**Background**

An integrator equips football grounds for live broadcasts and needs a camera crane that stands behind the goal. It carries a shoulder camcorder on a remote pan-and-tilt head. Grounds differ in the room behind the goal line, and customers bring their own heads, so reach and head should be easy to change at order. One operator works the whole crane.

**Goals**

- 6 m class boom; pan axis at least 4.5 m ahead of the column with the boom level.
- Lens height from 0.4 m to 4.5 m, with the head upright throughout.
- Payload 10 kg on the head.
- Pan and tilt: 160 degrees each way, 60 degrees a second, 5 N m rated, 10 N m peak.
- Two hours' running on its own 12 V battery, at no more than 70 W in steady use.

**Constraints**

- Feet within a 2.6 m circle; nothing further than 2.0 m behind the column.
- Under 200 kg rigged. It travels by van and is carried in: no carried unit over 25 kg, no rigid piece over 2.3 m.
- Outdoors in rain; must stand in a side wind of 15 m/s.
- The camera has 3/8-16 UNC threads and is 650 mm long in its rain cover. Heads mount in an 80 mm socket.
- The hanging head needs a second, independent attachment.
- 60 cranes a year. Works cost about EUR 9,000 without camera.
- The maker is a small metalworking shop with one aluminium welder. Tooling for any one piece may cost EUR 3,000 at most.

**Design reasoning**

**What 10 kg at the end of a long arm asks for**

Camera, head and nose come to about 24 kg. At 4.7 m from the lift axis that is 24 × 9.81 × 4.7 = 1.1 kN m. A motor could lift it, but would need a large reducer, a brake and far more than 70 W. I balance the arm instead, and the operator swings and lifts it by hand. That leaves only pan and tilt to be driven, which serves the cost aim.

The worst case is a camera change: 10 × 9.81 × 4.7 = 460 N m is suddenly missing in front.

**Where the axes lie**

The lift axis stands 1.5 m up, and the boom moves from 14 degrees down to 50 up. A longer rear arm would save weights, but at 50 degrees a line 1.96 m long already touches the floor. The boom ends 1.695 m behind the axis, and the weights travel from 1.295 to 1.480 m.

Hung straight under the boom's tip, the head would hit the ground: the tip comes down to 0.36 m, and the tilt axis lies 0.425 m below the head's top. So a gooseneck rises from the tip and carries the head 520 mm ahead of it. The lens then runs 42 mm below the nose pivot.

**A light boom that doesn't nod**

An 80 × 100 × 2 mm tube in 6063 would be strong enough alone (with its own weight 1.3 kN m / 21 cm³ = 62 MPa, against a yield of about 170), but 235 N at its tip bends it by at least 110 mm. To bring that to 20 mm, the tube would have to be nearly 1.8 times as wide and deep, with wind area to match. Stays cost less. An 850 mm tower gives the top stay a slope of 11 degrees, so it carries the nose with about 1.3 kN; the 4 mm rope is rated at 13 kN. Two outriggers do the same sideways.

Four sections join on 200 mm inner sleeves, the longest 2.0 m. The 1.5 m extension is a plain tube, so another reach changes that tube, the front stays, the control rope, the cables and the number of weights. The sleeves' extrusion die should stay within the tooling limit. Lugs are welded in before coating.

**Keeping the head upright**

A third motor at the nose would add weight where it costs most. A control rope, the boom, the fork and a lug on the gooseneck form a parallelogram instead. Head and a 10 kg camera pull with 20.5 × 9.81 × 0.52 = 105 N m. The rope's lever is about 165 mm with the boom down but only 117 mm at full lift, so it carries some 0.9 kN there, plus the gooseneck's share. It is rated at 15 kN. Its threaded ends trim the nose by 2 degrees each way.

**Weights that trim finely**

Ten iron discs of 225 × 32 mm weigh about 8.8 kg each, so one person handles them. I cast them in sand: a plain pattern is affordable, and 32 mm steel plate is slow to cut. Their bar sits in an acetal slide moved by an M12 screw. The parallelogram makes the nose act at 4.7 m, so one turn is 1.75 mm × 92 kg / 4.7 m, or about 35 g at the camera. The whole travel is worth more than one disc.

**Holding the arm still**

The lift brake squeezes a 5 mm disc between 50 mm linings. At 4.5 kN and a friction of 0.3 it holds 2 × 0.3 × 4,500 × 0.125 = 340 N m. That is enough against small errors, but not against a missing camera. Whether it holds the raised boom in wind has still to be worked out. For loading, a 12 mm pin drops into one of five holes, 92 mm from the axis. It then carries 5 kN, or 45 MPa in shear. The slew brake holds roughly 180 to 200 N m. A side wind of 15 m/s asks for more with the boom level: on the front tube alone, 140 Pa × 1.8 × 0.1 m × 4.7 m × 2.35 m = 280 N m. So the slew needs a lock too, which isn't in the model yet.

The boom turns on two 6005 bearings and lifts off once the control rope is unpinned from the fork, the lock pin is drawn back, the brake's lever and jaw are out and its 20 mm axle is drawn. The hub turns on two 6007s.

**Standing on a small circle**

The feet stand on a radius of 1.12 m, so a tipping edge passes 0.56 m from the column. At 170 kg the crane tips at 170 × 9.81 × 0.56 = 930 N m, twice the camera-change load. Each 50 mm square leg has a 90 mm plug bonded into its top, so its M10 bolt bears across the leg and not on two 3 mm walls. The toes take stakes or ballast straps.

**A slim head with two equal drives**

A yoke with two legs would fix the camera's width. I use one leg, made of two 5 mm side plates with the drives between them. The camera's overhang puts 98 × (138 + 28) / 28 = 580 N on the tilt shaft's front bearing; a 35 × 47 × 7 bearing carries more than 3 kN at rest.

A camera 30 mm out of balance asks for 3 N m, and speeding it up in half a second for about 0.7 N m more. A 25 W brushed motor with an 80:1 worm and a 16:60 belt gives 2.9 N m per ampere at 30% efficiency: 5 N m at 1.75 A, and 10 N m at the 3.5 A limit. At 3,000 rpm the axis turns at 60 degrees a second. The worm holds without power, so there are no brakes, and it lies flat in a 38 mm case where a straight gear motor would stand out. A clutch slips at 2 × 0.3 × 790 × 0.030 = 14 N m and spares the worm. Pan and tilt share shaft, bearings, clutch, pulleys and motor, which keeps cost down.

**A second hold for the head**

The spigot hangs by a nut on its 30 mm stud. With only a slack 2 mm rope behind that nut, 20.5 kg would fall some 0.15 m and load the rope with more than 4 kN, twice what it holds. So an eye bolt clamps a disc of 100 × 6 mm onto the stud's top, and the nut can't come off. The bolt is 60 mm long and its last 16 mm grip in the spigot's body, below the stud, so it also holds if the stud breaks.

A nut that works loose lets the head down by 3 mm, which is 201 N × 3 mm = 0.60 J. At an estimated stiffness of 50 kN/mm the jerk is √(2 × 50,000,000 × 0.60) = 7.7 kN, or 210 MPa in the M8 shank, which breaks at 500 or more. The disc is wider than the socket, so it should catch the head even if the nut splits. The head then falls 31 mm, which is 201 N × 31 mm = 6.2 J. Held only at the socket's edge, the disc gives more, by my estimate 1 mm for 18 kN, so the jerk is √(2 × 18,000,000 × 6.2) = 15 kN, or 410 MPa in the shank. That is close, and the disc will stay bent; the drop trial has to show that it holds. A customer's own head needs the same bolt hole in its spigot.

A 4 mm rope from the eye to the gooseneck keeps the bolt from working loose. It has only the 12 mm of slack that its hook needs. The hook is rated at 120 kg, so I don't count on the rope in a fall.

Further down, the pan shaft, its nut and its screws would carry the head alone. A rope past them would need 0.23 m of slack to go half round the spigot's flange, and the head would fall that far. Two keepers of 3 mm sheet do it instead. They are screwed to the sides of the pan case, turn with it and reach over a rim on the spigot with 2 mm of play. If one has to take all 20.5 × 9.81 = 201 N at 22.5 mm from its bend, it sees 28 MPa. I estimate that the fall of 2 mm makes this six times as much, 170 MPa; the sheet yields at about 190, so the drop trial has to cover the keepers too.

**How the pieces are made**

At 60 a year, plates are laser-cut, and blocks and cases are milled from 6061. Pins and shafts are turned from 303. Tubes are sawn and drilled. The gooseneck is 5052 sheet, cut, bent and TIG-welded to a milled 6061 socket plate. Motors, bearings, belts, ropes, levers, controls and monitor are bought.

**Cables in the rain**

Head supply and video lie on the boom under straps, pass through the nose section, and hang in a loop of about a metre for the pan. This avoids a slip ring. The camera lead runs through the hollow tilt shaft and twists. Gaskets close the desk, the belt covers and the back of the head box, whose floor drains. Cables enter these by glands or sealed connectors, except the camera lead: it has to turn, so it passes the tilt cover in a loose grommet, and that cover has a drain.

**Rigging and service**

Tripod and fork go up first, then the boom with its stays, gooseneck, control rope and head. With the lock pin in and the nose on a trestle, the camera goes on and the weights last. They come off first. The belt covers come off from outside for belt and clutch. The pan clutch's nut also carries the head, so the head must be propped before that nut is undone.

**Check against the brief**

- Boom: met, 6.4 m. Pan axis: met, 5.2 m ahead.
- Lens height: met, 0.32 to 5.06 m with tilt level. Head upright: met by the parallelogram.
- Payload 10 kg: met by the sums above; a loaded trial is to be done. I estimate that the weights then stand within 20 mm of the end of their travel, but their bar has room for more discs.
- Pan and tilt: 180 degrees each way, met. Speed and torque are met on paper and to be tested. There are no hard stops; the sensor and the control keep the limits, and the cables' twist at both ends is to be tested.
- Power: met, about 4.5 A or 54 W in steady use. Short peaks reach 8.1 A, or 97 W.
- Battery: met on paper with a new, warm pack, 10 Ah / 4.5 A = 2.2 hours. Cold or age can use up that margin, so it is to be tested.
- Feet: met, 2.32 m circle. Rear: met, 1.76 m at the desk.
- Mass: met, about 172 kg by the sum of the pieces, to be weighed.
- Carried units: the tripod is heaviest at about 19 kg, to be weighed. Longest rigid piece: met, 2.0 m.
- Wind: 15 m/s isn't shown, and the slew lock that it needs is still missing. I estimate 17 m/s with the boom right up, but the drag on boom, head and camera has to be summed against the 930 N m, and then tested. Beyond what that gives, it needs stakes or ballast.
- Rain: to be tested. Monitor and battery have no stated seal, so each needs a cover or a sealed type.
- Camera threads and 80 mm socket: met. The covered camera swings on a radius of about 335 mm. Up to 345 mm is allowed, which clears the pan drive by only 2 mm, so the rain cover has to be tied close.
- Second attachment: met for the head by the sums above; a drop trial with a loaded head is to be done. The disc and its bolt back up the spigot's nut and stud, and two keepers back up the pan shaft, its nut and its screws. Pan stays free.
- Second attachment of the camera: missed. Its screws, its plate, the cradle and the tilt shaft carry it alone, and one failed part can drop it. A 3 mm rope from its handle through the tilt shaft would let it fall 0.3 m and be loaded with 5.9 kN, where it breaks at nearly 5 kN. Before release the camera needs a short tie to the cradle that lets it fall only a few centimetres, and the cradle needs a hold past the tilt shaft. Where the tie grips the camera under its rain cover, and what both holds bear as they stop a fall, must be worked out. The model doesn't have them yet.
- Cost: not costed. Hand-moved main axes, shared drive parts and no brakes on the motors serve it. Pieces and labour must be priced before release, and the sleeves' die and the weights' pattern quoted against EUR 3,000 each.
- One operator: handles and desk sit together at the boom's end; steering with one hand and framing with the other is to be tried.

Some weak spots remain. At full lift the handles are only about 0.2 m above the ground, so the operator stoops. At the lowest position the cable loop can lie on the grass, and a steep tilt would bring the camera to the ground; it can tilt right over only from a lens height of about 0.4 m up. All three stay open: the front stop must end the travel at a lens height of 0.4 m, the loop needs a holder that keeps it off the ground, and the handles need an extension that stands up from the boom for high shots, as a longer boom end would only sit lower.

design.py (build123d, millimetres) builds the pieces and their assembly, and ends with product, the parts list, where each made piece names the folder of its shop programs. Its other words: bodies: what moves as one, the first standing still; joins: how the copies of a body hold; joints: a tree, each at 0 in the pose drawn; stops: copies that meet at the end of a range; loops: pins that close a linkage; couples: gears, screws, belts and cables; cables: drawn only; order: each copy with the way it comes from, and how far; show: about six seconds of the product at work; yearly: how many are made in a year; spec: the ratings, loads, sizes and flows of such a product; drives: what moves each axis; tools: tool points with their payload; tolerances: datums, sizes and fits that matter, by piece. Part 1 of 4:

FILE: design.py
"""Counterweighted goal camera crane, 6 m build, with a gooseneck nose and a hanging pan-tilt head."""

import math
from functools import cache
from typing import NamedTuple

from build123d import *


# ---------------------------------------------------------------- axes and pose
PIVOT_H = 1500  # lift axis above the floor
FRONT_ARM, REAR_ARM = 4700, 1325  # lift axis to nose pivot, and to the weight bar where it balances this camera
PAN_AHEAD, HEAD_RISE = 520, 348  # nose pivot to the pan axis and to the head's top
TILT_DROP, TILT_SIDE = 425, 132  # head's top to the tilt axis, pan axis to the tilt case
LEVEL_PIN = (9, 172)  # control rope's pins, behind and above nose pivot and lift axis
LIFT_DOWN, LIFT_UP = 14, 50  # travel from level
PAN_FORWARD, HEAD_TRAVEL = 90, 180  # the pan at which the lens looks along the boom; pan and tilt turn so far each way
DIP, PAN_POSE, TILT_POSE = 7, 64, 5

# ---------------------------------------------------------------- tripod
# The feet stand on a radius of 1120: 930 N m tip the crane, or a side wind of 17 m/s with the boom right up. For more, the toes are staked or ballasted.
CROWN_TOP, CROWN_T, CROWN_REACH, CROWN_FORK, CROWN_ROOT = 1106, 40, 112, 84, 55
LEG_W, LEG_WALL, LEG_CORNER, LEG_L, LEG_OVER = 50, 3, 3.5, 1245, 18
LEG_CIRCLE, LEG_LEAN, LEG_TURNS = 95, 38, (60, 180, 300)
LEG_PLUG, LEG_PLUG_LIP = 90, 3
FOOT_PLUG, FOOT_SCREW, FOOT_SOLE, FOOT_TOE_T, FOOT_STUD = 100, 50, 52, 24, 260
FOOT_HEEL, FOOT_HEEL_T, HEEL_SCREWS, STAKE_AT, STAKE_D = 75, 12, (-62, -38), 190, 22
SPREADER_W, SPREADER_T, SPREADER_OVER = 30, 4, 12
SPREADER_HUB_R, SPREADER_HUB_T, SPREADER_HOLES = 75, 6, (38, 62)
POST_PILOT, POST_FLANGE_D, POST_FLANGE_T, POST_NECK, POST_NECK_H, POST_DOWEL, POST_CIRCLE = 30, 72, 32, 42, 21, 24, 28.5
WASHER_D, WASHER_T = 42, 6

# ---------------------------------------------------------------- support
SLEW_BEARING, LIFT_BEARING, HEAD_BEARING = (35, 62, 14), (25, 47, 12), (35, 47, 7)  # 6007, 6005, 6807
HUB_L, FORK_W, HUB_H, HUB_LIP = 130, 92, 80, 8
HUB_FOOT = CROWN_TOP + POST_FLANGE_T + POST_NECK_H
SLEW_SPACER = HUB_H - HUB_LIP - 2 * SLEW_BEARING[2]
HUB_SCREWS, HUB_DOWELS = [(x, z) for x in (-48, 48) for z in (20, 60)], [(-48, 40), (48, 40)]
COLLAR_T, COLLAR_W, COLLAR_SCREWS = 15, 84, [(x, y) for x in (-48, 48) for y in (-12, 12)]
LEVEL_D, LEVEL_H, LEVEL_SINK, HUB_LEVEL = 20, 8, 6, -48
CHEEK_T, AXLE_D, AXLE_HEAD, AXLE_PIN, AXLE_LEAD, FORK_PLAY = 10, 20, 8, 15, 3, 0.4
AXLE_SHORT = 2  # the axle ends inside the cheek, so that its washer clamps the collars however thin the plate is rolled
STOP_D, STOP_SLEEVE, STOP_FRONT, STOP_REAR = 20, 70, 260, 270  # the last two: along the boom, where a joint sleeve backs its wall
BRAKE_R, BRAKE_T, BRAKE_LINING, BRAKE_DROP = 152, 5, 1, 47
BRAKE_STUD = (LEVEL_PIN[0], 125)
JAW_W, JAW_T, JAW_END, JAW_HEEL, JAW_FLOAT = 50, 13, 16, 156, 2  # the friction washers are as wide as the jaws
SLEW_DISC_R, SLEW_PAD, SLEW_LEVER, SLEW_HEEL, SLEW_PIN, SLEW_FLOAT = 140, 115, 148, 194, 210, 1
LOCK_AT, LOCK_LIFTS = (51, 76), range(-LIFT_DOWN, LIFT_UP, 14)  # the lock pin, and the lifts at which it finds a hole
LOCK_D, LOCK_THREAD, LOCK_PIN, LOCK_TRAVEL = 20, 33, 12, 12

# ---------------------------------------------------------------- boom
BOOM_W, BOOM_H, BOOM_WALL, BOOM_R = 80, 100, 2, 3
TIP_OVER = 26  # the tube runs on past the nose pivot
BOOM_JOINTS, BOOM_END = (-3200, -1700, 300), 1695
VENT_D, VENT_PITCH, VENT_FIRST = 68, 135, 410  # lightening holes in the top wall
SLIP, BOOM_PLAY = 0.4, 0.7  # play of a plug in a small tube, and of a milled one in the boom, whose bore is bought to 0.5 each way
SLEEVE_L, SLEEVE_SIDE, SLEEVE_TOP, SLEEVE_SCREWS = 200, 6, 3, (-80, -35, 35, 80)
CORE_W, CORE_H = BOOM_W - 2 * BOOM_WALL - BOOM_PLAY, BOOM_H - 2 * BOOM_WALL - BOOM_PLAY
LIFT_BLOCK_L, AXLE_WINDOW = 100, 36
LIFT_SCREWS = [(x, z) for x in (-38, 38) for z in (-25, 25)]
NOSE_BOSS_D, NOSE_BOSS_L, NOSE_SEAT, NOSE_GROOVE, NOSE_PIN = 32, 81.6, 21, 1.5, 12
STAY_FRONT, STAY_SIDE = 186, 240  # stay lugs behind the nose pivot
STAY_REAR, OUTRIGGER_AT = 1120, -220
STAY_LUG_T, STAY_LUG_L, STAY_LUG_H, STAY_PIN = 5, 44, 17, 6
LUG_SLOT, LUG_PAD = (STAY_LUG_L + 6, STAY_LUG_T + 0.3), (80, 72, 5)
SPAR_W, SPAR_WALL, SPAR_CORNER, SPAR_L, SPAR_FOOT, SPAR_SCREW = 40, 2, 3, 850, (100, 50, 6), 35
FIN_PIN, FIN_TONGUE = (22, 18), 20
TURNBUCKLE_L, STAY_D = 243, 4
STRAP_AT, STRAP_W = 72, 60
STRAPS_BEHIND = (-3000, -2200, -1400, -560, 520, 1230)
CLEVIS_W, CLEVIS_H, CLEVIS_NOSE, CLEVIS_L, CLEVIS_THROAT, CLEVIS_TAP = 25, 22, 12, 100, 36, 30
ROPE_Y, ROPE_D = FORK_W / 2 + CHEEK_T / 2, 9

# ---------------------------------------------------------------- weights and operator's place
BAR_D, BAR_WALL, BAR_L = 30, 4, 725
WEIGHT_D, WEIGHT_T, WEIGHT_BORE, WEIGHT_LEAD, WEIGHTS_A_SIDE = 225, 32, 30.5, 2, 5
RETAINER_D, RETAINER_T, RETAINER_NOSE_D, RETAINER_NOSE = 55, 20, 35, 3.5
# The bar's travel is worth more than one disc, so every load up to the rated one can be made to float; a turn of the knob is 35 g at the camera.
TRIM_FROM, TRIM_TO, TRIM_SLOT, TRIM_D, TRIM_Z, TRIM_COLLAR, TRIM_PIN = 1295, 1480, 37, 12, -30, (22, 14), (4, 20)
SLIDE_L, SLIDE_THREAD = 70, 36
TAIL_L, TAIL_SINK, TAIL_SCREWS, HANDLE_SCREW = 45, 3, [(BOOM_END - 13, z) for z in (-30, 30)], 25
HANDLE_AT, HANDLE_D, HANDLE_WINDOW, HANDLE_L, GRIP_L = 1665, 25, 25.5, 620, 125
PAD_L, PAD_W, PAD_T, PAD_SCREW = 90, 50, 8, 30
BATTERY_AT, BATTERY = 760, (200, 90, 80)
CONSOLE_AT, CONSOLE_T, CONSOLE_FRONT, CONSOLE_TONGUE, CONSOLE_RIM, CONSOLE_BEND = 1625, 4, -75, 60, 6, 6
DESK_AT, DESK, DESK_POSTS = 60, (140, 250, 61.5), (56, 111)
DESK_FOAM, DESK_SEAL, DESK_BAND = 3, 2, 8  # the gasket's thickness, free and squeezed, and its width
DESK_BOARD, DESK_BOARD_AT = (64, 150), 34
DESK_PLACES = {"Joystick": (92, 80), "Zoom lever": (92, -80), "Stop button": (92, 18), "Record button": (92, -36),
               "Main switch": (28, 84), "Focus": (28, -84), "Iris": (28, -42), "Speed": (28, 0), "Damping": (28, 42)}
HINGE_Z, HINGE_W, HINGE_T, HINGE_BARREL, HINGE_SPLIT, HINGE_SCREW, HINGE_GAP = 105, 50, 6, 13, 6, 15, 4
EAR_L, EAR_H = 45, 45
MONITOR, MONITOR_Z, VESA = (32, 200, 130), 95, 75  # its middle above the hinge
MONITOR_TILT = (-2 * math.degrees(math.atan2(HINGE_GAP, HINGE_BARREL / 2 + CONSOLE_T)), 90)  # down until its plate meets the tongue, up until it lies on the ear
MONITOR_SOCKETS = {"power": -70, "video in": 55, "video out": 80}

# ---------------------------------------------------------------- gooseneck
NECK_SLOPE, NECK_FRONT, NECK_BACK = 63, -22, 32  # the sloping limb's faces, from the pivot
NECK_TOP, NECK_UNDER, NECK_BROW, NECK_BROW_SLOPE = 458, 406, -436, 40
NECK_SIDE_T, WEB_T, WEB_BEND, WEB_END = 4, 3, 4, 148
NECK_IN = FORK_W - 2 * NECK_SIDE_T
NECK_SCREWS = [(across, along) for across in (-13, 23) for along in (160, 201)]
NECK_LOCK = (18, 130)
LUG_BLOCK, LUG_BLOCK_WALL = (116, 218), 12  # from and to along the slope
SOCKET_R, SOCKET_T, SOCKET_BORE, SOCKET_TAIL, SOCKET_DOWEL, SOCKET_LEVEL = 76, 14, 80, 80, -48, 60  # 80 mm Euro socket
SPIGOT_SEAT = NECK_UNDER - SOCKET_T - HEAD_RISE
SPIGOT_STUD, SPIGOT_TOP, SPIGOT_NUT_H = 30, 89, 28
EYE_SHANK, EYE_GRIP = 60, 16  # the eye bolt grips below the stud, so that it holds the head even if the stud breaks
CATCH_D, CATCH_T = 100, 6  # the disc under the eye bolt, which keeps the spigot's nut on
SAFETY_AT, SAFETY_T, SAFETY_EYE, SAFETY_HOLE = -212, 8, 10, 8

# ---------------------------------------------------------------- head
CASE_FRONT, CASE_REAR, CASE_W, CASE_H = -56, 220, 108, 38
TILT_REAR = 166  # the tilt case's end below its axis
SIDE_T, ARM_H, LEG_INNER, LEG_LONG, BOX_DROP = 5, 45, 141, TILT_DROP + TILT_REAR + 1, 138
LEG_OUTER = [(CASE_REAR, 0), (CASE_REAR, -130), (208, -165), (200, -320), (200, -LEG_LONG)]
CASE_WALL, CASE_FLOOR, CASE_BOSS, CASE_LIP = 4, 3, 30, 43
POST_INSET, POST_BESIDE, POST_Y, CASE_SCREW_Z, CASE_END_Z = 12, 43, 42, -20, -10
KEEPER_T, KEEPER_BEND, KEEPER_W, KEEPER_FOOT, KEEPER_EDGE = 3, 4, 106, -30, 38
KEEPER_Z, KEEPER_GAP, SPIGOT_NECK = 16, 2, 72  # the keepers' lips, their play over the spigot's rim, and the neck above that rim
PLATE_T, COVER_T, COVER_BEND, COVER_WALL = 4, 1.5, 2, 2
COVER_POST = 34
FOAM_T, SEAL_T, SEAL_W = 2, 1.4, 4  # the gaskets' thickness, free and squeezed, and their width
PLATE_Z = -CASE_H - PLATE_T
COVER_Z = PLATE_Z - COVER_POST - COVER_WALL
BREATHER = (32, -58)
SHAFT_BORE, SHAFT_END, SHAFT_FLATS, SHAFT_THREAD = 25, -74.5, 32, -60
FLANGE_D, FLANGE_GAP, FLANGE_T, FLANGE_CIRCLE, FELT_T = 64, 2, 8, 25, 2.5  # the flange squeezes the felt by a fifth
HEAD_SPACER = CASE_H - CASE_FLOOR - 2 * HEAD_BEARING[2]
BELT_PITCH, BELT_W, BELT_Z = 5, 15, -53  # HTD 5M
BELT_LAND, BELT_BACK = 0.57, 1.2
PULLEY_TEETH, PINION_TEETH, PULLEY_W, PULLEY_WEB, PULLEY_RECESS = 60, 16, 16, 5, 80
GROOVE_D, GROOVE_SINK, GROOVE_FLARE, GROOVE_TIP = 3.2, 0.56, 6, 0.45
CLUTCH_D, CLUTCH_T, PRESSURE_T, LINING_T, THRUST_L = 76, 3, 5, 2, 5
CLUTCH_BUSH, BUSH_FLATS, SPRING_D, SPRING_T, SPRING_H, VANE_R, VANE_T, SHAFT_NUT_H = 42, 38.5, 75, 1.2, 1.5, 50.5, 1, 11
CLUTCH_Z = -CASE_H - THRUST_L
WEB_Z = CLUTCH_Z - CLUTCH_T - LINING_T
SPRING_Z = WEB_Z - PULLEY_WEB - LINING_T - PRESSURE_T
VANE_Z = SPRING_Z - SPRING_H
MOTOR_HOLES, MOTOR_SLIDE = [(x, y) for x in (-12, 34) for y in (-14, 14)], 4
SENSOR_POSTS, SENSOR_POST, SENSOR_TIP = [(62, -7), (62, 7)], 20, 48
LEAD_HOLE, SENSOR_HOLE, TILT_LEAD_Y = (186, 30), (84, 42), 22
LEAD_GROMMET_D, LEAD_GROMMET_BORE = 12, 7  # the camera lead turns freely in it
BULKHEAD_AT, BULKHEAD_T, BULKHEAD_SCREWS, BOX_SCREW = 143, 8, (-62, -122), 30
HEAD_BOARD, HEAD_BOARD_Z, BOARD_POST, BOARD_T, BOARD_INSET = (92, 76), -88, 6, 1.6, 4.5
BOX_SOCKET, BOX_VIDEO, BOX_GLANDS, BOX_LAP = (204, -16), (204, 24), [(172, -38), (172, 38)], 124
VIDEO_THREAD, CLIP_D, CLIP_T, CLIP_ARM = 12.7, 12, 1.2, 14
TIE_FROM, TIE_TO, TIE_TOP, TIE_H, TIE_SCREWS = 134, 178, -262, 28, (150, 170)
UPRIGHT_R, UPRIGHT_T, UPRIGHT_L, UPRIGHT_SINK, UPRIGHT_SLOT, UPRIGHT_SCREW = 42, 12, 135, 2, 30, 26
UPRIGHT_FACE = TILT_SIDE - FLANGE_GAP - FLANGE_T + UPRIGHT_SINK - UPRIGHT_T
CAMERA_SHIFT, CAMERA_BASE = (5, 70), -140  # the camera's origin ahead of and above the tilt axis; its sole
CAMERA_PLATE, PLATE_SINK, CAMERA_SCREWS, CAMERA_SLOT, SCREW_SINK = (60, 200, 13), 3, (-75, 70), 20, 6
PLATE_LOCKS, LENS_MOUNT, LENS_L = (-50, -20, 10, 40), 103, 213
PLATFORM_T, PLATFORM_TIP, PLATFORM_SLOT = 16, -45, 60
PLATFORM_TOP = CAMERA_SHIFT[1] + CAMERA_BASE - CAMERA_PLATE[2] + PLATE_SINK
LENS_Z, CLOTH = -35, 2

# where the boards' sockets stand
HEAD_PLUGS = {"supply": (-32, 2), "lens": (-34, -20), "tilt": (-2, -8), "tilt sense": (-2, -26), "pan": (30, -8), "pan sense": (30, -26)}
DESK_PLUGS = {"Focus": (25, -60), "Zoom lever": (25, -47), "Iris": (25, -34), "Speed": (25, -21), "Record button": (25, -8), "Stop button": (25, 12), "Damping": (25, 27),
              "Main switch": (25, 42), "Joystick": (25, 58), "head": (-19, -2), "monitor": (8, 12)}

# ---------------------------------------------------------------- standard sizes
PITCH = {3: 0.5, 4: 0.7, 5: 0.8, 6: 1, 8: 1.25, 10: 1.5, 12: 1.75, 16: 2}
TAP_DRILL = {3: 2.5, 4: 3.3, 5: 4.2, 6: 5, 8: 6.8, 10: 8.5, 12: 10.2, 16: 14}
CLEAR = {3: 3.4, 4: 4.5, 5: 5.5, 6: 6.6, 8: 9, 10: 10.5, 12: 13}
CAP_HEAD = {4: (7, 3), 5: (8.5, 4), 6: (10, 5), 8: (13, 6), 10: (16, 8), 12: (18, 10)}  # ISO 4762: head, key
BUTTON_HEAD = {3: (5.7, 2), 4: (7.6, 2.5), 5: (9.5, 3), 6: (10.5, 4), 8: (14, 5)}  # ISO 7380: head, key
LOCK_NUT = {5: (8, 4.7, 6.2), 6: (10, 5.2, 7), 10: (16, 8.4, 11.4)}  # ISO 7040: flats, hexagon, height
WASHER = {6: (6.4, 12, 1.6), 8: (8.4, 16, 1.6), 10: (10.5, 20, 2)}  # ISO 7089
SUNK_HEAD = {5: (11.2, 3), 6: (13.44, 4)}  # ISO 10642: head, key
UNC_38, PRESS = 9.525, 0.02

UP, DOWN = (Align.CENTER, Align.CENTER, Align.MIN), (Align.CENTER, Align.CENTER, Align.MAX)
X, Y, Z = Vector(1, 0, 0), Vector(0, 1, 0), Vector(0, 0, 1)
SIDES = (-1, 1)


# ================================================================ sketches and features that many pieces share
def polar(radius, degrees):
    return radius * math.cos(math.radians(degrees)), radius * math.sin(math.radians(degrees))


def spot(x, y, z, way=Z):
    """A place on a face, with its z axis along the face's normal."""
    return Location(Plane((x, y, z), z_dir=way))


def drill(places, d, depth):
    with Locations(*places):
        Cylinder(d / 2, depth, align=DOWN, mode=Mode.SUBTRACT)


def tap(places, d, depth):
    """Blind threads; the tap drill goes three pitches deeper."""
    drill(places, d, depth)
    drill(places, TAP_DRILL[d], depth + 3 * PITCH[d])


def lead_in(places, d, size=0.5):
    with Locations(*places):
        Cone(d / 2 - 0.1, d / 2 + size, size + 0.1, align=DOWN, mode=Mode.SUBTRACT)


def outline(*corners, plane=Plane.XY):
    """A polygon of corners (x, y) or (x, y, radius)."""
    with BuildSketch(plane) as sketch:
        turning = sum(a[0] * b[1] - a[1] * b[0] for a, b in zip(corners, corners[1:] + corners[:1]))
        Polygon(*[c[:2] for c in (corners if turning > 0 else corners[::-1])], align=None)
        for c in corners:
            if len(c) > 2:
                fillet(sketch.vertices().sort_by_distance((c[0], c[1], 0))[0], c[2])
    return sketch.sketch


def turned(*corners):
    """The half section of a round piece, from corners (diameter, z) or (diameter, z, chamfer)."""
    with BuildSketch(Plane.XZ) as sketch:
        Polygon(*[(c[0] / 2, c[1]) for c in corners], align=None)
        for c in corners:
            if len(c) > 2:
                chamfer(sketch.vertices().sort_by_distance((c[0] / 2, c[1], 0))[0], c[2])
    return sketch.sketch


def strip(points, t, bend, plane=Plane.XZ):
    """The section of bent sheet along its middle line."""
    with BuildSketch(plane) as sketch:
        with BuildLine():
            FilletPolyline(*points, radius=bend + t / 2)
        trace(line_width=t)
    return sketch.sketch


def box_section(width, height, wall, corner, plane=Plane.XY):
    with BuildSketch(plane) as sketch:
        RectangleRounded(width, height, corner)
        RectangleRounded(width - 2 * wall, height - 2 * wall, corner - wall, mode=Mode.SUBTRACT)
    return sketch.sketch


def hexagon(flats, z=0):
    with BuildSketch(Plane.XY.offset(z)) as sketch:
        RegularPolygon(flats / 2, 6, major_radius=False)
    return sketch.sketch


def double_d(d, flats):
    """The bore that slides on a shaft with two flats."""
    with BuildSketch() as sketch:
        Circle(d / 2 + 0.1)
        Rectangle(2 * d, flats + 0.1, mode=Mode.INTERSECT)
    return sketch.sketch


def countersink(places, d, depth):
    drill(places, CLEAR[d], depth)
    lead_in(places, CLEAR[d], (SUNK_HEAD[d][0] - CLEAR[d]) / 2)


def core_section():
    """Of what is plugged into the boom."""
    with BuildSketch(Plane.YZ) as sketch:
        Rectangle(CORE_W, CORE_H)
        chamfer(sketch.vertices(), 2)
    return sketch.sketch


def ring(bore, outside, length, edge=0.3):
    with BuildPart() as part:
        Cylinder(outside / 2, length, align=UP)
        Cylinder(bore / 2, length, align=UP, mode=Mode.SUBTRACT)
        if edge:
            chamfer(part.edges().filter_by(GeomType.CIRCLE), edge)
    return part.part


def gasket(start, end, width, band, thickness, reach=0):
    """A frame of foam under z = 0, which may reach on past its end."""
    with BuildPart() as part:
        with BuildSketch():
            with Locations(((start + end + reach) / 2, 0)):
                RectangleRounded(end + reach - start, width, 2)
            with Locations(((start + end) / 2, 0)):
                RectangleRounded(end - start - 2 * band, width - 2 * band, 6, mode=Mode.SUBTRACT)
        extrude(amount=-thickness)
    return part.part


def board_holes(size):
    return [(i * (size[0] / 2 - BOARD_INSET), j * (size[1] / 2 - BOARD_INSET)) for i in SIDES for j in SIDES]


def bare_board(size):
    with BuildPart() as part:
        with BuildSketch():
            RectangleRounded(*size, 2)
            with Locations(*board_holes(size)):
                Circle(1.6, mode=Mode.SUBTRACT)
        extrude(amount=BOARD_T)
    return part.part


# ================================================================ tripod
LEG_PIVOT_H = CROWN_TOP - CROWN_T / 2
LEG = Pos(LEG_CIRCLE, 0, LEG_PIVOT_H) * Rot(0, -LEG_LEAN, 0)
ANKLE = (LEG * Pos(0, 0, -LEG_L)).position
SPREADER_Z = ANKLE.Z - FOOT_SOLE - SPREADER_T
SPREADER_SCREWS = [*SPREADER_HOLES, *[ANKLE.X + x for x in HEEL_SCREWS]]


def make_crown():
    with BuildPart() as part:
        with BuildSketch() as plan:
            with PolarLocations(CROWN_REACH / 2, 3, LEG_TURNS[0]):
                Rectangle(CROWN_REACH, CROWN_FORK)
            fillet(plan.vertices().sort_by_distance((0, 0, 0))[:3], 20)
            with PolarLocations(CROWN_REACH, 3, LEG_TURNS[0]):
                RectangleRounded(2 * (CROWN_REACH - CROWN_ROOT), LEG_W + 0.2, 7.5, mode=Mode.SUBTRACT)
        extrude(amount=-CROWN_T)
        drill([spot(0, 0, 0)], POST_PILOT, CROWN_T)
        lead_in([spot(0, 0, 0)], POST_PILOT, 0.8)
        drill([spot(POST_DOWEL, 0, 0)], 10 - PRESS, 14)
        drill([Rot(0, 0, turn) * spot(LEG_CIRCLE, CROWN_FORK / 2, -CROWN_T / 2, Y) for turn in LEG_TURNS], CLEAR[10], CROWN_FORK)
    return part.part


def make_leg():
    with BuildPart() as part:
        extrude(box_section(LEG_W, LEG_W, LEG_WALL, LEG_CORNER, Plane.XY.offset(LEG_OVER)), -LEG_L - LEG_OVER)
        drill([spot(0, LEG_W / 2, 0, Y)], CLEAR[10], LEG_W)
        drill([spot(0, LEG_W / 2, FOOT_SCREW - LEG_L, Y)], CLEAR[6], LEG_W)
    return part.part


def make_leg_plug():
    """Fills the leg's top, where the crown's bolt and ears pass the crane's tilting moment into the leg; its lips stop on the tube's end."""
    plug = LEG_W - 2 * LEG_WALL - SLIP
    with BuildPart() as part:
        with Locations((0, 0, LEG_OVER)):
            Box(LEG_W, plug, LEG_PLUG_LIP, align=UP)
            Box(plug, plug, LEG_PLUG, align=DOWN)
        chamfer(part.faces().sort_by(Axis.Z)[0].edges(), 0.8)
        drill([spot(0, plug / 2, 0, Y)], CLEAR[10], plug)
    return part.part


def make_foot_block():
    """Its plug leans with the leg; its level toe carries the foot and takes a ground stake or a ballast strap, and its heel takes the spreader."""
    plug, lean = LEG_W - 2 * LEG_WALL - SLIP, Rot(0, -LEG_LEAN, 0)
    tip = [(*tuple((lean * Pos(side * plug / 2, 0, FOOT_PLUG)).position)[::2], 3) for side in SIDES]
    flank = lambda side, z: (side * plug / 2 / math.cos(math.radians(LEG_LEAN)) - z * math.tan(math.radians(LEG_LEAN)), z)
    toe, heel, end = FOOT_TOE_T - FOOT_SOLE, FOOT_HEEL_T - FOOT_SOLE, FOOT_STUD + 18
    with BuildPart() as part:
        extrude(outline(*tip, (*flank(1, toe), 40), (end, toe, 3), (end, -FOOT_SOLE, 3), (-FOOT_HEEL, -FOOT_SOLE, 3), (-FOOT_HEEL, heel, 3), (*flank(-1, heel), 11), plane=Plane.XZ), plug / 2, both=True)
        drill([spot(FOOT_STUD, 0, toe)], 16, FOOT_TOE_T)
        drill([spot(STAKE_AT, 0, toe)], STAKE_D, FOOT_TOE_T)
        drill([spot(x, 0, heel) for x in HEEL_SCREWS], 6, FOOT_HEEL_T)
        tap([lean * spot(0, side * plug / 2, FOOT_SCREW, side * Y) for side in SIDES], 6, 12)
    return part.part


def make_spreader_arm():
    first, last = SPREADER_SCREWS[0], SPREADER_SCREWS[-1]
    with BuildPart() as part:
        with BuildSketch():
            with Locations(((first + last) / 2, 0)):
                RectangleRounded(last - first + 2 * SPREADER_OVER, SPREADER_W, 4)
        extrude(amount=SPREADER_T)
        drill([spot(r, 0, SPREADER_T) for r in SPREADER_SCREWS], CLEAR[6], SPREADER_T)
    return part.part


def make_spreader_hub():
    with BuildPart() as part:
        Cylinder(SPREADER_HUB_R, SPREADER_HUB_T, align=UP)
        drill([spot(*polar(r, turn), SPREADER_HUB_T) for r in SPREADER_HOLES for turn in LEG_TURNS], 6, SPREADER_HUB_T)
    return part.part


POST_SHOULDER = POST_FLANGE_T + POST_NECK_H
POST_TOP = POST_SHOULDER + HUB_H - HUB_LIP - 0.5  # short, so that the washer clamps the inner rings
POST_SCREWS = [polar(POST_CIRCLE, 45 + 90 * k) for k in range(4)]


def make_slew_post():
    pilot, neck, seat, end = POST_PILOT - 0.05, POST_NECK - 0.12, SLEW_BEARING[0], 1 - CROWN_T
    with BuildPart() as part:
        revolve(turned((0, end), (pilot, end, 1), (pilot, 0), (POST_FLANGE_D, 0, 0.5), (POST_FLANGE_D, POST_FLANGE_T, 0.5), (neck, POST_FLANGE_T),
                       (neck, POST_SHOULDER, 0.5), (seat, POST_SHOULDER), (seat, POST_TOP, 1), (0, POST_TOP)), Axis.Z)
        tap([spot(0, 0, POST_TOP), spot(0, 0, end, -Z)], 12, 27)
        tap([spot(x, y, POST_FLANGE_T) for x, y in POST_SCREWS], 6, 17)
        drill([spot(POST_DOWEL, 0, 0, -Z)], 10.2, 12)
    return part.part


def make_slew_disc():
    with BuildPart() as part:
        add(ring(POST_NECK + 0.2, 2 * SLEW_DISC_R, BRAKE_T, 0))
        countersink([spot(x, y, BRAKE_T) for x, y in POST_SCREWS], 6, BRAKE_T)
    return part.part


def make_clamp_washer():
    return ring(CLEAR[12], WASHER_D, WASHER_T, 0.5)


# ================================================================ support
HUB_BELOW = HUB_FOOT - PIVOT_H
STOP_OFF = (BOOM_H + STOP_SLEEVE) / 2
STOPS = [tuple((Rot(0, lift, 0) * Pos(along, 0, -STOP_OFF)).position)[::2] for lift, along in ((-LIFT_DOWN, -STOP_FRONT), (LIFT_UP, STOP_REAR))]
CHEEK_SCREWS, CHEEK_DOWELS = [[(x, HUB_BELOW + z) for x, z in places] for places in (HUB_SCREWS, HUB_DOWELS)]


def make_slew_hub():
    with BuildPart() as part:
        Box(HUB_L, FORK_W, HUB_H, align=UP)
        fillet(part.edges().filter_by(Axis.Z), 3)
        drill([spot(0, 0, 0, -Z)], SLEW_BEARING[1], HUB_H - HUB_LIP)
        drill([spot(0, 0, HUB_H)], SLEW_BEARING[1] - 7, HUB_LIP)
        lead_in([spot(0, 0, 0, -Z)], SLEW_BEARING[1])
        drill([spot(HUB_LEVEL, 0, HUB_H)], LEVEL_D + 0.1, LEVEL_SINK)
        tap([spot(x, side * FORK_W / 2, z, side * Y) for x, z in HUB_SCREWS for side in SIDES], 8, 17)
        drill([spot(x, side * FORK_W / 2, z, side * Y) for x, z in HUB_DOWELS for side in SIDES], 8 - PRESS, 14)
        tap([spot(x, y, 0, -Z) for x, y in COLLAR_SCREWS], 6, 12)
    return part.part


def make_slew_inner_spacer():
    return ring(SLEW_BEARING[0] + 0.2, POST_NECK, SLEW_SPACER)


def make_slew_outer_spacer():
    return ring(SLEW_BEARING[1] - 7, SLEW_BEARING[1] - 0.2, SLEW_SPACER)


def make_brake_collar():
    """Keeps the bearings in the hub; its arm is the upper jaw of the slew brake. z = 0 is its underside."""
    x, y, arm, end = HUB_L / 2, COLLAR_W / 2, JAW_W / 2, -SLEW_PIN - JAW_END
    with BuildPart() as part:
        extrude(outline((-x, y, 5), (-x, -y, 5), (-arm, -FORK_W, 30), (-arm, end, 6), (arm, end, 6), (arm, -FORK_W, 30), (x, -y, 5), (x, y, 5)), COLLAR_T)
        for d, place in ((SLEW_BEARING[1] - 8, 0), (8.5, -SLEW_LEVER), (8.1, -SLEW_PIN)):
            drill([spot(0, place, COLLAR_T)], d, COLLAR_T)
        countersink([spot(*place, 0, -Z) for place in COLLAR_SCREWS], 6, COLLAR_T)
    return part.part


def make_fork_cheek():
    """A frame from the hub to the axle, with a horn for the front stop."""
    half, foot, top, (front, rear) = HUB_L / 2, HUB_BELOW + 2, LEVEL_PIN[1] + 18, STOPS
    with BuildPart() as part:
        with BuildSketch():
            add(outline((-half, foot, 5), (half, foot, 5), (rear[0] + 26, rear[1] - 20, 25), (LOCK_AT[0] + 25, LOCK_AT[1] + 19, 40), (LEVEL_PIN[0] + 17, top, 12), (LEVEL_PIN[0] - 12, top, 12),
                        (-70, -80, 40), (front[0] - 25, front[1] + 19, 18), (front[0] - 18, front[1] - 20, 18), (-half, foot + 45, 30)))
            add(outline((25, -30, 12), (95, -232, 12), (-40, -232, 12)), mode=Mode.SUBTRACT)
            add(outline((-36, -106, 12), (-84, -246, 12), (-205, -148, 12)), mode=Mode.SUBTRACT)
        extrude(amount=CHEEK_T)
        for d, places in ((AXLE_D, [(0, 0)]), (8.1, [LEVEL_PIN]), (CLEAR[8], [BRAKE_STUD, *STOPS, *CHEEK_SCREWS]), (8 + PRESS, CHEEK_DOWELS), (4.2, [(0, -AXLE_PIN)])):
            drill([spot(x, y, CHEEK_T) for x, y in places], d, CHEEK_T)
        drill([spot(*LOCK_AT, CHEEK_T)], LOCK_D, CHEEK_T)  # M20 x 1.5 for the lock pin
    return part.part


def make_stop_bar():
    with BuildPart() as part:
        revolve(turned((0, 0), (STOP_D, 0, 0.5), (STOP_D, FORK_W, 0.5), (0, FORK_W)), Axis.Z)
        tap([spot(0, 0, FORK_W), spot(0, 0, 0, -Z)], 8, 17)
    return part.part


AXLE_L = FORK_W + 2 * CHEEK_T - AXLE_SHORT


def make_lift_axle():
    d = AXLE_D - 0.02
    with BuildPart() as part:
        revolve(turned((0, -AXLE_HEAD), (40, -AXLE_HEAD, 1), (40, 0, 0.5), (d, 0), (d, AXLE_L - AXLE_LEAD), (d - AXLE_LEAD, AXLE_L), (0, AXLE_L)), Axis.Z)
        tap([spot(0, 0, AXLE_L)], 12, 27)
        drill([spot(0, -AXLE_PIN, 0)], 4 - PRESS, AXLE_HEAD)
    return part.part


def make_axle_spacer():
    """Lies between the outer rings, and stops them as they are pressed in."""
    return ring(LIFT_BEARING[1] - 6, LIFT_BEARING[1] - 0.2, CORE_W - 2 * LIFT_BEARING[2])


COLLAR_L = (FORK_W - FORK_PLAY) / 2


def make_axle_collar():
    """Pressed into an inner ring; the two meet in the middle, guide the axle all the way and take the squeeze of its star screw."""
    bore, seat, flange = AXLE_D + 0.1, LIFT_BEARING[0] + PRESS / 2, COLLAR_L - CORE_W / 2
    with BuildPart() as part:
        revolve(turned((bore, 0, 1.5), (31, 0, 1), (31, flange), (seat, flange), (seat, COLLAR_L, 0.5), (bore, COLLAR_L, 0.5)), Axis.Z)
    return part.part


JAW_GAP = BRAKE_T + 2 * BRAKE_LINING


def jaw(pad, stud, heel, pin):
    """Rocks on its heel beyond the disc's rim, where a shoulder screw only guides it; the lever draws its toe onto the disc."""
    half, end = JAW_W / 2, pin + JAW_END
    with BuildPart() as part:
        with BuildSketch():
            add(outline((-half, pad), (half, pad), (half, heel - 8, 20), (JAW_END, end, 6), (-JAW_END, end, 6), (-half, heel - 8, 20)))
            with Locations((0, pad)):
                Circle(half)
        extrude(amount=JAW_T + JAW_GAP)
        with Locations((0, heel, JAW_T)):
            Box(JAW_W, heel, JAW_GAP, align=(Align.CENTER, Align.MAX, Align.MIN), mode=Mode.SUBTRACT)
        drill([spot(0, stud, 0, -Z)], 8, JAW_T)
        tap([spot(0, pin, JAW_T + JAW_GAP)], 6, 13)
    return part.part


def make_brake_jaw():
    """4.5 kN at the lever are 3 MPa on the washers and hold 340 N m at a friction of 0.3; camera and weights are changed with the lock pin in."""
    return jaw(BRAKE_STUD[1], BRAKE_STUD[1], JAW_HEEL, LEVEL_PIN[1])


def make_slew_jaw():
    """4.5 kN at the lever are 2.9 kN on the washers and hold 200 N m at a friction of 0.3."""
    return jaw(SLEW_PAD, SLEW_LEVER, SLEW_HEEL, SLEW_PIN)


# ================================================================ boom; x runs rearward from the lift axis
SEGMENTS = dict(zip(("nose", "extension", "main", "rear"), zip((-FRONT_ARM - TIP_OVER, *BOOM_JOINTS), (*BOOM_JOINTS, BOOM_END))))
VENTS = {"nose": [VENT_FIRST - FRONT_ARM + k * VENT_PITCH for k in range(8)],
         "extension": [sum(SEGMENTS["extension"]) / 2 + k * VENT_PITCH for k in range(-4, 5)],
         "main": [BOOM_JOINTS[1] + 210 + k * VENT_PITCH for k in range(8)], "rear": []}
JOINT_SCREWS = [joint + x for joint in BOOM_JOINTS for x in SLEEVE_SCREWS]


def through_sides(places, d):
    drill([spot(x, BOOM_W / 2, z, Y) for x, z in places], d, BOOM_W)


def through_top(places, d):
    drill([spot(x, 0, BOOM_H / 2) for x in places], d, BOOM_WALL)


def lug_slot(x, plane):
    """Through two opposite walls."""
    with BuildSketch(plane) as slot:
        with Locations((x, 0)):
            SlotOverall(*LUG_SLOT)
    return slot.sketch


def segment(name):
    start, end = SEGMENTS[name]
    with BuildPart() as part:
        extrude(box_section(BOOM_W, BOOM_H, BOOM_WALL, BOOM_R, Plane.YZ.offset(start)), end - start)
        through_sides([(x, 0) for x in JOINT_SCREWS if start < x < end], CLEAR[6])
        if VENTS[name]:
            through_top(VENTS[name], VENT_D)
    return part.part


def make_nose_segment():
    with BuildPart() as part:
        add(segment("nose"))
        through_sides([(-FRONT_ARM, 0)], NOSE_BOSS_D + 0.1)
        for behind_nose, plane in ((STAY_FRONT, Plane.XY), (STAY_SIDE, Plane.XZ)):
            extrude(lug_slot(behind_nose - FRONT_ARM, plane), BOOM_H, both=True, mode=Mode.SUBTRACT)
    return part.part


def make_extension_segment():
    return segment("extension")


def make_main_segment():
    with BuildPart() as part:
        add(segment("main"))
        through_sides([(0, 0)], AXLE_WINDOW)
        through_sides(LIFT_SCREWS, CLEAR[6])
        through_sides([(OUTRIGGER_AT + side * SPAR_SCREW, 0) for side in SIDES], CLEAR[6])
        through_top([-SPAR_SCREW, SPAR_SCREW], CLEAR[6])
    return part.part


def make_rear_segment():
    with BuildPart() as part:
        add(segment("rear"))
        with BuildSketch(Plane.XZ):  # its ends stop the retainers' noses
            with Locations(((TRIM_FROM + TRIM_TO) / 2, 0)):
                SlotOverall(TRIM_TO - TRIM_FROM + RETAINER_NOSE_D, TRIM_SLOT)
        extrude(amount=BOOM_W, both=True, mode=Mode.SUBTRACT)
        through_sides([(HANDLE_AT, 0)], HANDLE_WINDOW)
        through_sides(TAIL_SCREWS, CLEAR[6])
        extrude(lug_slot(STAY_REAR, Plane.XZ), BOOM_H, both=True, mode=Mode.SUBTRACT)
        drill([spot(BOOM_END - TAIL_L - 12, 25, -BOOM_H / 2, -Z)], CLEAR[6], BOOM_WALL)  # drain
    return part.part


def make_joint_sleeve():
    with BuildPart() as part:
        extrude(core_section(), SLEEVE_L / 2, both=True)
        with BuildSketch(Plane.YZ):
            RectangleRounded(CORE_W - 2 * SLEEVE_SIDE, CORE_H - 2 * SLEEVE_TOP, 3)
        extrude(amount=SLEEVE_L / 2, both=True, mode=Mode.SUBTRACT)
        through_sides([(x, 0) for x in SLEEVE_SCREWS], 6)
    return part.part


def make_lift_block():
    """Carries the lift bearings and the tower."""
    with BuildPart() as part:
        with BuildSketch(Plane.XZ):
            RectangleRounded(LIFT_BLOCK_L, CORE_H, 2)
        extrude(amount=CORE_W / 2, both=True)
        chamfer([edge for face in part.faces().filter_by(Axis.Y) for edge in face.edges()], 0.8)
        through_sides([(0, 0)], LIFT_BEARING[1] - PRESS)
        lead_in([spot(0, side * CORE_W / 2, 0, side * Y) for side in SIDES], LIFT_BEARING[1])
        tap([spot(x, side * CORE_W / 2, z, side * Y) for x, z in LIFT_SCREWS for side in SIDES], 6, 16)
        tap([spot(side * SPAR_SCREW, 0, CORE_H / 2) for side in SIDES], 6, 14)
    return part.part


def make_brake_disc():
    stud, lock = [math.degrees(math.atan2(z, x)) for x, z in (BRAKE_STUD, LOCK_AT)]
    with BuildPart() as part:
        with BuildSketch() as plan:
            Circle(BRAKE_R)
            add(outline((-55, -BRAKE_DROP), (55, -BRAKE_DROP), (2 * BRAKE_R, 80), (2 * BRAKE_R, 2 * BRAKE_R), (-2 * BRAKE_R, 2 * BRAKE_R), (-2 * BRAKE_R, 80)), mode=Mode.INTERSECT)
            fillet(plan.vertices().filter_by(lambda v: v.Y < 80), 10)
            Circle(AXLE_WINDOW / 2, mode=Mode.SUBTRACT)
            SlotArc(Edge.make_circle(math.hypot(*BRAKE_STUD), start_angle=stud - LIFT_DOWN - 3, end_angle=stud + LIFT_UP + 3), 10, mode=Mode.SUBTRACT)
        extrude(amount=BRAKE_T)
        countersink([spot(x, y, BRAKE_T) for x, y in LIFT_SCREWS], 6, BRAKE_T)
        drill([spot(*polar(math.hypot(*LOCK_AT), lock + lift), BRAKE_T) for lift in LOCK_LIFTS], LOCK_PIN + 0.2, BRAKE_T)
    return part.part


def make_nose_boss():
    """Flush with the tube, where its bevels take the weld; only the seats of the bushes' flanges stand out."""
    d, stub = NOSE_PIN + 2, (NOSE_BOSS_L - BOOM_W) / 2  # H7 seat of the bushes
    with BuildPart() as part:
        revolve(turned((d, 0, 0.5), (NOSE_SEAT, 0), (NOSE_SEAT, stub), (NOSE_BOSS_D, stub, NOSE_GROOVE), (NOSE_BOSS_D, NOSE_BOSS_L - stub, NOSE_GROOVE),
                       (NOSE_SEAT, NOSE_BOSS_L - stub), (NOSE_SEAT, NOSE_BOSS_L), (d, NOSE_BOSS_L, 0.5)), Axis.Z)
    return part.part


def stay_lug(depth):
    """An eye above y = 0, on a shank that reaches so deep."""
    half = STAY_LUG_L / 2
    with BuildPart() as part:
        with BuildSketch():
            add(outline((-half, -depth), (half, -depth), (half, 4), (10, 9, 4), (9, STAY_LUG_H + 9, 8), (-9, STAY_LUG_H + 9, 8), (-10, 9, 4), (-half, 4)))
            with Locations((0, STAY_LUG_H)):
                Circle(STAY_PIN / 2 + 0.1, mode=Mode.SUBTRACT)
        extrude(amount=STAY_LUG_T / 2, both=True)
    return part.part


def make_front_lug():
    """Welded into the top and the bottom wall, which take the stay's pull in their own planes."""
    return stay_lug(BOOM_H)


def make_side_lug():
    """Passes through both side walls, with an eye at each end."""
    with BuildPart() as part:
        add(stay_lug(BOOM_W / 2))
        mirror(about=Plane.XZ.offset(BOOM_W / 2))
    return part.part


def make_rear_lug():
    return stay_lug(0)


def make_lug_pad():
    """Carries the rear lug's pull out to the side walls."""
    with BuildPart() as part:
        with BuildSketch():
            RectangleRounded(*LUG_PAD[:2], 6)
        extrude(amount=LUG_PAD[2])
    return part.part


def make_spar_tube():
    with BuildPart() as part:
        extrude(box_section(SPAR_W, SPAR_W, SPAR_WALL, SPAR_CORNER), SPAR_L)
        drill([spot(0, SPAR_W / 2, 10, Y)], CLEAR[6], SPAR_WALL)  # drain
    return part.part


def make_spar_foot():
    with BuildPart() as part:
        with BuildSketch():
            RectangleRounded(*SPAR_FOOT[:2], 6)
            with Locations((-SPAR_SCREW, 0), (SPAR_SCREW, 0)):
                Circle(CLEAR[6] / 2, mode=Mode.SUBTRACT)
        extrude(amount=SPAR_FOOT[2])
    return part.part


def make_spar_fin():
    tongue, wide, high = SPAR_W / 2 - SPAR_WALL - 0.1, FIN_PIN[0] + 10, FIN_PIN[1] + 10
    with BuildPart() as part:
        with BuildSketch():
            add(outline((-tongue, -FIN_TONGUE, 2), (tongue, -FIN_TONGUE, 2), (tongue, 0), (wide - 6, 0, 2), (wide, 10, 8), (wide, high, 9),
                        (-wide, high, 9), (-wide, 10, 8), (6 - wide, 0, 2), (-tongue, 0)))
            with Locations(*[(side * FIN_PIN[0], FIN_PIN[1]) for side in SIDES]):
                Circle(STAY_PIN / 2 + 0.1, mode=Mode.SUBTRACT)
        extrude(amount=STAY_LUG_T / 2, both=True)
    return part.part


def make_rope_clevis():
    with BuildPart() as part:
        with BuildSketch():
            add(outline((-CLEVIS_NOSE, -CLEVIS_H / 2, 8), (CLEVIS_L, -CLEVIS_H / 2, 2), (CLEVIS_L, CLEVIS_H / 2, 2), (-CLEVIS_NOSE, CLEVIS_H / 2, 8)))
            Circle(4.05, mode=Mode.SUBTRACT)
        extrude(amount=CLEVIS_W / 2, both=True)
        with BuildSketch(Plane.XZ):
            RectangleRounded(2 * CLEVIS_THROAT, CHEEK_T + 0.4, 3.5)
        extrude(amount=CLEVIS_H, both=True, mode=Mode.SUBTRACT)
        tap([spot(CLEVIS_L, 0, 0, X)], 8, CLEVIS_TAP - 6)
    return part.part


# ================================================================ weights and operator's place
def make_weight_slide():
    """Runs in the rear segment and carries the weight bar; the trim screw moves it, and holds it by its fine lead."""
    with BuildPart() as part:
        extrude(core_section(), SLIDE_L / 2, both=True)
        through_sides([(0, 0)], BAR_D + 0.2)
        drill([spot(SLIDE_L / 2, 0, TRIM_Z, X)], TRIM_D, SLIDE_THREAD)
        drill([spot(-SLIDE_L / 2, 0, TRIM_Z, -X)], CLEAR[TRIM_D], SLIDE_L - SLIDE_THREAD)
    return part.part


TAIL_REAR = BOOM_END - TAIL_SINK
TAIL_FRONT = TAIL_REAR - TAIL_L
TRIM_START, TRIM_KNOB, KNOB_BORE = TRIM_FROM - 5, TAIL_REAR + 1.2, 20
TRIM_THREAD, TRIM_END = TRIM_TO + SLIDE_L / 2 + 5, TRIM_KNOB + KNOB_BORE
TRIM_PINS = (TAIL_FRONT - 1 - TRIM_COLLAR[1] / 2, TRIM_KNOB + KNOB_BORE / 2)


def make_tail_block():
    """Closes the boom, and carries the handle bar and the trim screw's bushes."""
    with BuildPart() as part:
        extrude(Pos(TAIL_FRONT, 0, 0) * core_section(), TAIL_L)
        through_sides([(HANDLE_AT, 0)], HANDLE_D + 0.1)
        drill([spot(TAIL_REAR, 0, TRIM_Z, X)], TRIM_D + 2, TAIL_L)
        drill([spot(TAIL_REAR, side * HANDLE_SCREW, 0, X) for side in SIDES], 8, TAIL_REAR - HANDLE_AT)
        tap([spot(x, side * CORE_W / 2, z, side * Y) for x, z in TAIL_SCREWS for side in SIDES], 6, 10)
    return part.part


def make_trim_screw():
    with BuildPart() as part:
        with Locations(spot(TRIM_START, 0, 0, X)):
            Cylinder(TRIM_D / 2, TRIM_END - TRIM_START, align=UP)
        drill([spot(x, TRIM_D / 2, 0, Y) for x in TRIM_PINS], TRIM_PIN[0] - PRESS, TRIM_D)
    return part.part


def make_trim_collar():
    with BuildPart() as part:
        add(ring(TRIM_D + 0.1, *TRIM_COLLAR))
        drill([spot(0, TRIM_COLLAR[0] / 2, TRIM_COLLAR[1] / 2, Y)], TRIM_PIN[0] + PRESS, TRIM_COLLAR[0])
    return part.part


def make_weight_bar():
    return ring(BAR_D - 2 * BAR_WALL, BAR_D, BAR_L, 0)


def weight_blank():
    """The casting, with draft both ways from its middle."""
    half, narrow = WEIGHT_T / 2, WEIGHT_D / 2 - 1
    with BuildPart() as part:
        revolve(outline((0, -half), (narrow, -half, 5), (WEIGHT_D / 2, 0), (narrow, half, 5), (0, half), plane=Plane.XZ), Axis.Z)
    return part.part


def make_weight_disc():
    with BuildPart() as part:
        add(weight_blank())
        Hole(WEIGHT_BORE / 2)
        lead_in([spot(0, 0, side * WEIGHT_T / 2, side * Z) for side in SIDES], WEIGHT_BORE, WEIGHT_LEAD)
    return part.part


def make_weight_retainer():
    """The inner two bear on the slide with their noses and fix the bar; the outer two keep the discs on."""
    bore, high = BAR_D + 0.2, RETAINER_T + RETAINER_NOSE
    with BuildPart() as part:
        revolve(turned((bore, 0, 0.5), (RETAINER_D, 0, 0.5), (RETAINER_D, RETAINER_T, 0.5), (RETAINER_NOSE_D, RETAINER_T), (RETAINER_NOSE_D, high, 0.3), (bore, high, 0.5)), Axis.Z)
        drill([spot(0, RETAINER_D / 2, RETAINER_T / 2, Y)], 8, RETAINER_D / 2)
    return part.part


def make_handle_bar():
    with BuildPart() as part:
        Cylinder(HANDLE_D / 2, HANDLE_L, align=UP)
    return part.part


def make_mounting_pad():
    with BuildPart() as part:
        with BuildSketch():
            RectangleRounded(PAD_L, PAD_W, 6)
        extrude(amount=PAD_T)
        drill([spot(side * PAD_SCREW, 0, PAD_T) for side in SIDES], 6, PAD_T)
    return part.part


CONSOLE_LINE = [(DESK_AT, CONSOLE_T / 2), (CONSOLE_FRONT + CONSOLE_T / 2, CONSOLE_T / 2), (CONSOLE_FRONT + CONSOLE_T / 2, HINGE_Z - HINGE_GAP)]
DESK_SCREWS = [(DESK_AT + i * DESK_POSTS[0], j * DESK_POSTS[1]) for i in SIDES for j in SIDES]
DESK_BOARD_POSTS = [(DESK_BOARD_AT + x, y) for x, y in board_holes(DESK_BOARD)]
MONITOR_SCREWS = [(MONITOR_Z + i * VESA / 2, j * VESA / 2) for i in SIDES for j in SIDES]  # VESA 75
DESK_GLANDS, DESK_SOCKET, DESK_GLAND_DROP, DESK_WALL = (-45, -85), 45, 38, DESK[2] - DESK_SEAL

def make_console():
    """The desk's floor; its tongue is bent up for the monitor's hinge, and the tongue's ear is bent forward as a stop."""
    middle, top = CONSOLE_LINE[-1]
    ear, tip, rest = CONSOLE_TONGUE / 2 + CONSOLE_BEND + CONSOLE_T / 2, CONSOLE_FRONT - EAR_L, HINGE_Z + HINGE_BARREL / 2
    with BuildPart() as part:
        with BuildSketch():
            with Locations((DESK_AT, 0)):
                RectangleRounded(DESK[0] + 2 * CONSOLE_RIM, DESK[1] + 2 * CONSOLE_RIM, CONSOLE_RIM)
        extrude(amount=CONSOLE_T)
        extrude(strip(CONSOLE_LINE, CONSOLE_T, CONSOLE_BEND), CONSOLE_TONGUE / 2, both=True)
        extrude(strip([(middle, 0), (middle, -ear), (tip, -ear)], CONSOLE_T, CONSOLE_BEND, Plane.XY.offset(rest - EAR_H / 2)), EAR_H / 2, both=True)
        extrude(outline((tip + 15, rest), (tip + 25, top, 4), (0, top), (0, rest), plane=Plane.XZ), 2 * ear, both=True, mode=Mode.SUBTRACT)
        fillet(part.edges().filter_by(Axis.Y).group_by(Axis.X)[0], 4)
        for d, places in ((CLEAR[6], [(-PAD_SCREW, 0), (PAD_SCREW, 0)]), (4, DESK_SCREWS), (3, DESK_BOARD_POSTS)):
            drill([spot(x, y, CONSOLE_T) for x, y in places], d, CONSOLE_T)
        drill([spot(CONSOLE_FRONT, side * HINGE_SCREW, HINGE_Z - HINGE_SCREW, -X) for side in SIDES], CLEAR[5], CONSOLE_T)
    return part.part


def make_monitor_plate():
    """x runs up from the hinge, whose leaf lies on z = 0."""
    foot, half = CONSOLE_TONGUE / 2, VESA / 2 + 10
    with BuildPart() as part:
        extrude(outline((HINGE_GAP, -foot, 4), (MONITOR_Z - half, -half, 10), (MONITOR_Z + half, -half, 10), (MONITOR_Z + half, half, 10), (MONITOR_Z - half, half, 10), (HINGE_GAP, foot, 4)), -CONSOLE_T)
        drill([spot(x, y, 0) for x, y in MONITOR_SCREWS], CLEAR[4], CONSOLE_T)
        drill([spot(HINGE_SCREW, side * HINGE_SCREW, 0) for side in SIDES], CLEAR[5], CONSOLE_T)
    return part.part


def make_desk_cover():
    """Drawn as it is folded, panel down and walls along x; an end is welded in at each side."""
    middle = (DESK[0] - COVER_T) / 2
    with BuildPart() as part:
        extrude(strip([(-middle, DESK_WALL), (-middle, COVER_T / 2), (middle, COVER_T / 2), (middle, DESK_WALL)], COVER_T, COVER_BEND, Plane.YZ), DESK[1] / 2, both=True)
        drill([spot(y, x - DESK_AT, COVER_T) for x, y in DESK_SCREWS], CLEAR[4], COVER_T)
        drill([spot(y, x - DESK_AT, COVER_T) for x, y in DESK_PLACES.values()], 22.3, COVER_T)
        for d, places in ((12.2, DESK_GLANDS), (16.2, [DESK_SOCKET])):
            drill([spot(y, -DESK[0] / 2, DESK_GLAND_DROP, -Y) for y in places], d, COVER_T)
    return part.part


def make_desk_end():
    half = DESK[0] / 2 - COVER_T
    with BuildPart() as part:
        extrude(outline((-half, COVER_T, COVER_BEND), (half, COVER_T, COVER_BEND), (half, DESK_WALL), (-half, DESK_WALL)), COVER_T)
    return part.part


def make_desk_gasket():
    over = DESK_BAND - COVER_T
    return gasket(DESK_AT - (DESK[0] + over) / 2, DESK_AT + (DESK[0] + over) / 2, DESK[1] + over, DESK_BAND, DESK_FOAM)


def make_desk_board():
    return bare_board(DESK_BOARD)


# ================================================================ gooseneck; x rearward and z up from the nose pivot
SLOPE = Rot(0, NECK_SLOPE - 90, 0)


def on_slope(across, along):
    return tuple((SLOPE * Pos(across, 0, along)).position)[::2]


def knee(across, height):
    """Where a line along the slope reaches this height."""
    return (across - height * math.cos(math.radians(NECK_SLOPE))) / math.sin(math.radians(NECK_SLOPE)), height


NECK_TIP = NECK_BROW - (NECK_TOP - NECK_UNDER) / math.tan(math.radians(NECK_BROW_SLOPE))
BROW = (NECK_BROW + WEB_T / 2 * math.tan(math.radians(NECK_BROW_SLOPE / 2)), NECK_TOP - WEB_T / 2)
OUTER_WEB_LINE = [tuple(a - b for a, b in zip(BROW, polar(46, NECK_BROW_SLOPE))), BROW, knee(NECK_BACK - WEB_T / 2, BROW[1]), on_slope(NECK_BACK - WEB_T / 2, WEB_END)]
INNER_WEB_LINE = [(52 - PAN_AHEAD, NECK_UNDER + WEB_T / 2), knee(NECK_FRONT + WEB_T / 2, NECK_UNDER + WEB_T / 2), on_slope(NECK_FRONT + WEB_T / 2, WEB_END)]


def make_neck_side():
    with BuildPart() as part:
        extrude(outline((*on_slope(NECK_FRONT, NECK_FRONT), 21), (*on_slope(NECK_BACK - 8, NECK_FRONT), 21), (*on_slope(NECK_BACK, 50), 60), (*knee(NECK_BACK, NECK_TOP), WEB_BEND + WEB_T),
                        (NECK_BROW, NECK_TOP, WEB_BEND + WEB_T), (NECK_TIP, NECK_UNDER, 1), (*knee(NECK_FRONT, NECK_UNDER), WEB_BEND)), NECK_SIDE_T)
        for d, places in ((NOSE_PIN + 0.1, [(0, 0)]), (CLEAR[5], NECK_SCREWS), (8.5, [NECK_LOCK])):
            drill([spot(*on_slope(*place), NECK_SIDE_T) for place in places], d, NECK_SIDE_T)
    return part.part


def make_outer_web():
    with BuildPart() as part:
        extrude(strip(OUTER_WEB_LINE, WEB_T, WEB_BEND), NECK_IN / 2, both=True)
    return part.part


def make_inner_web():
    with BuildPart() as part:
        extrude(strip(INNER_WEB_LINE, WEB_T, WEB_BEND), NECK_IN / 2, both=True)
    return part.part


def make_socket_plate():
    with BuildPart() as part:
        with BuildSketch() as plan:
            Circle(SOCKET_R)
            Rectangle(SOCKET_TAIL, FORK_W + 12, align=(Align.MIN, Align.CENTER))
            fillet(plan.vertices().filter_by(lambda v: abs(v.Y) > 1), 8)
        extrude(amount=-SOCKET_T)
        drill([spot(0, 0, 0)], SOCKET_BORE, SOCKET_T)
        lead_in([spot(0, 0, -SOCKET_T, -Z)], SOCKET_BORE, 1)
        drill([spot(SOCKET_DOWEL, 0, -SOCKET_T, -Z)], 6.2, 8)
        drill([spot(0, SOCKET_LEVEL, 0)], LEVEL_D + 0.1, LEVEL_SINK)
    return part.part


def make_safety_lug():
    with BuildPart() as part:
        with BuildSketch():
            add(outline((-12, 0), (12, 0), (9, SAFETY_EYE + 9, 7), (-9, SAFETY_EYE + 9, 7)))
            with Locations((0, SAFETY_EYE)):
                Circle(SAFETY_HOLE / 2, mode=Mode.SUBTRACT)
        extrude(amount=SAFETY_T)
    return part.part
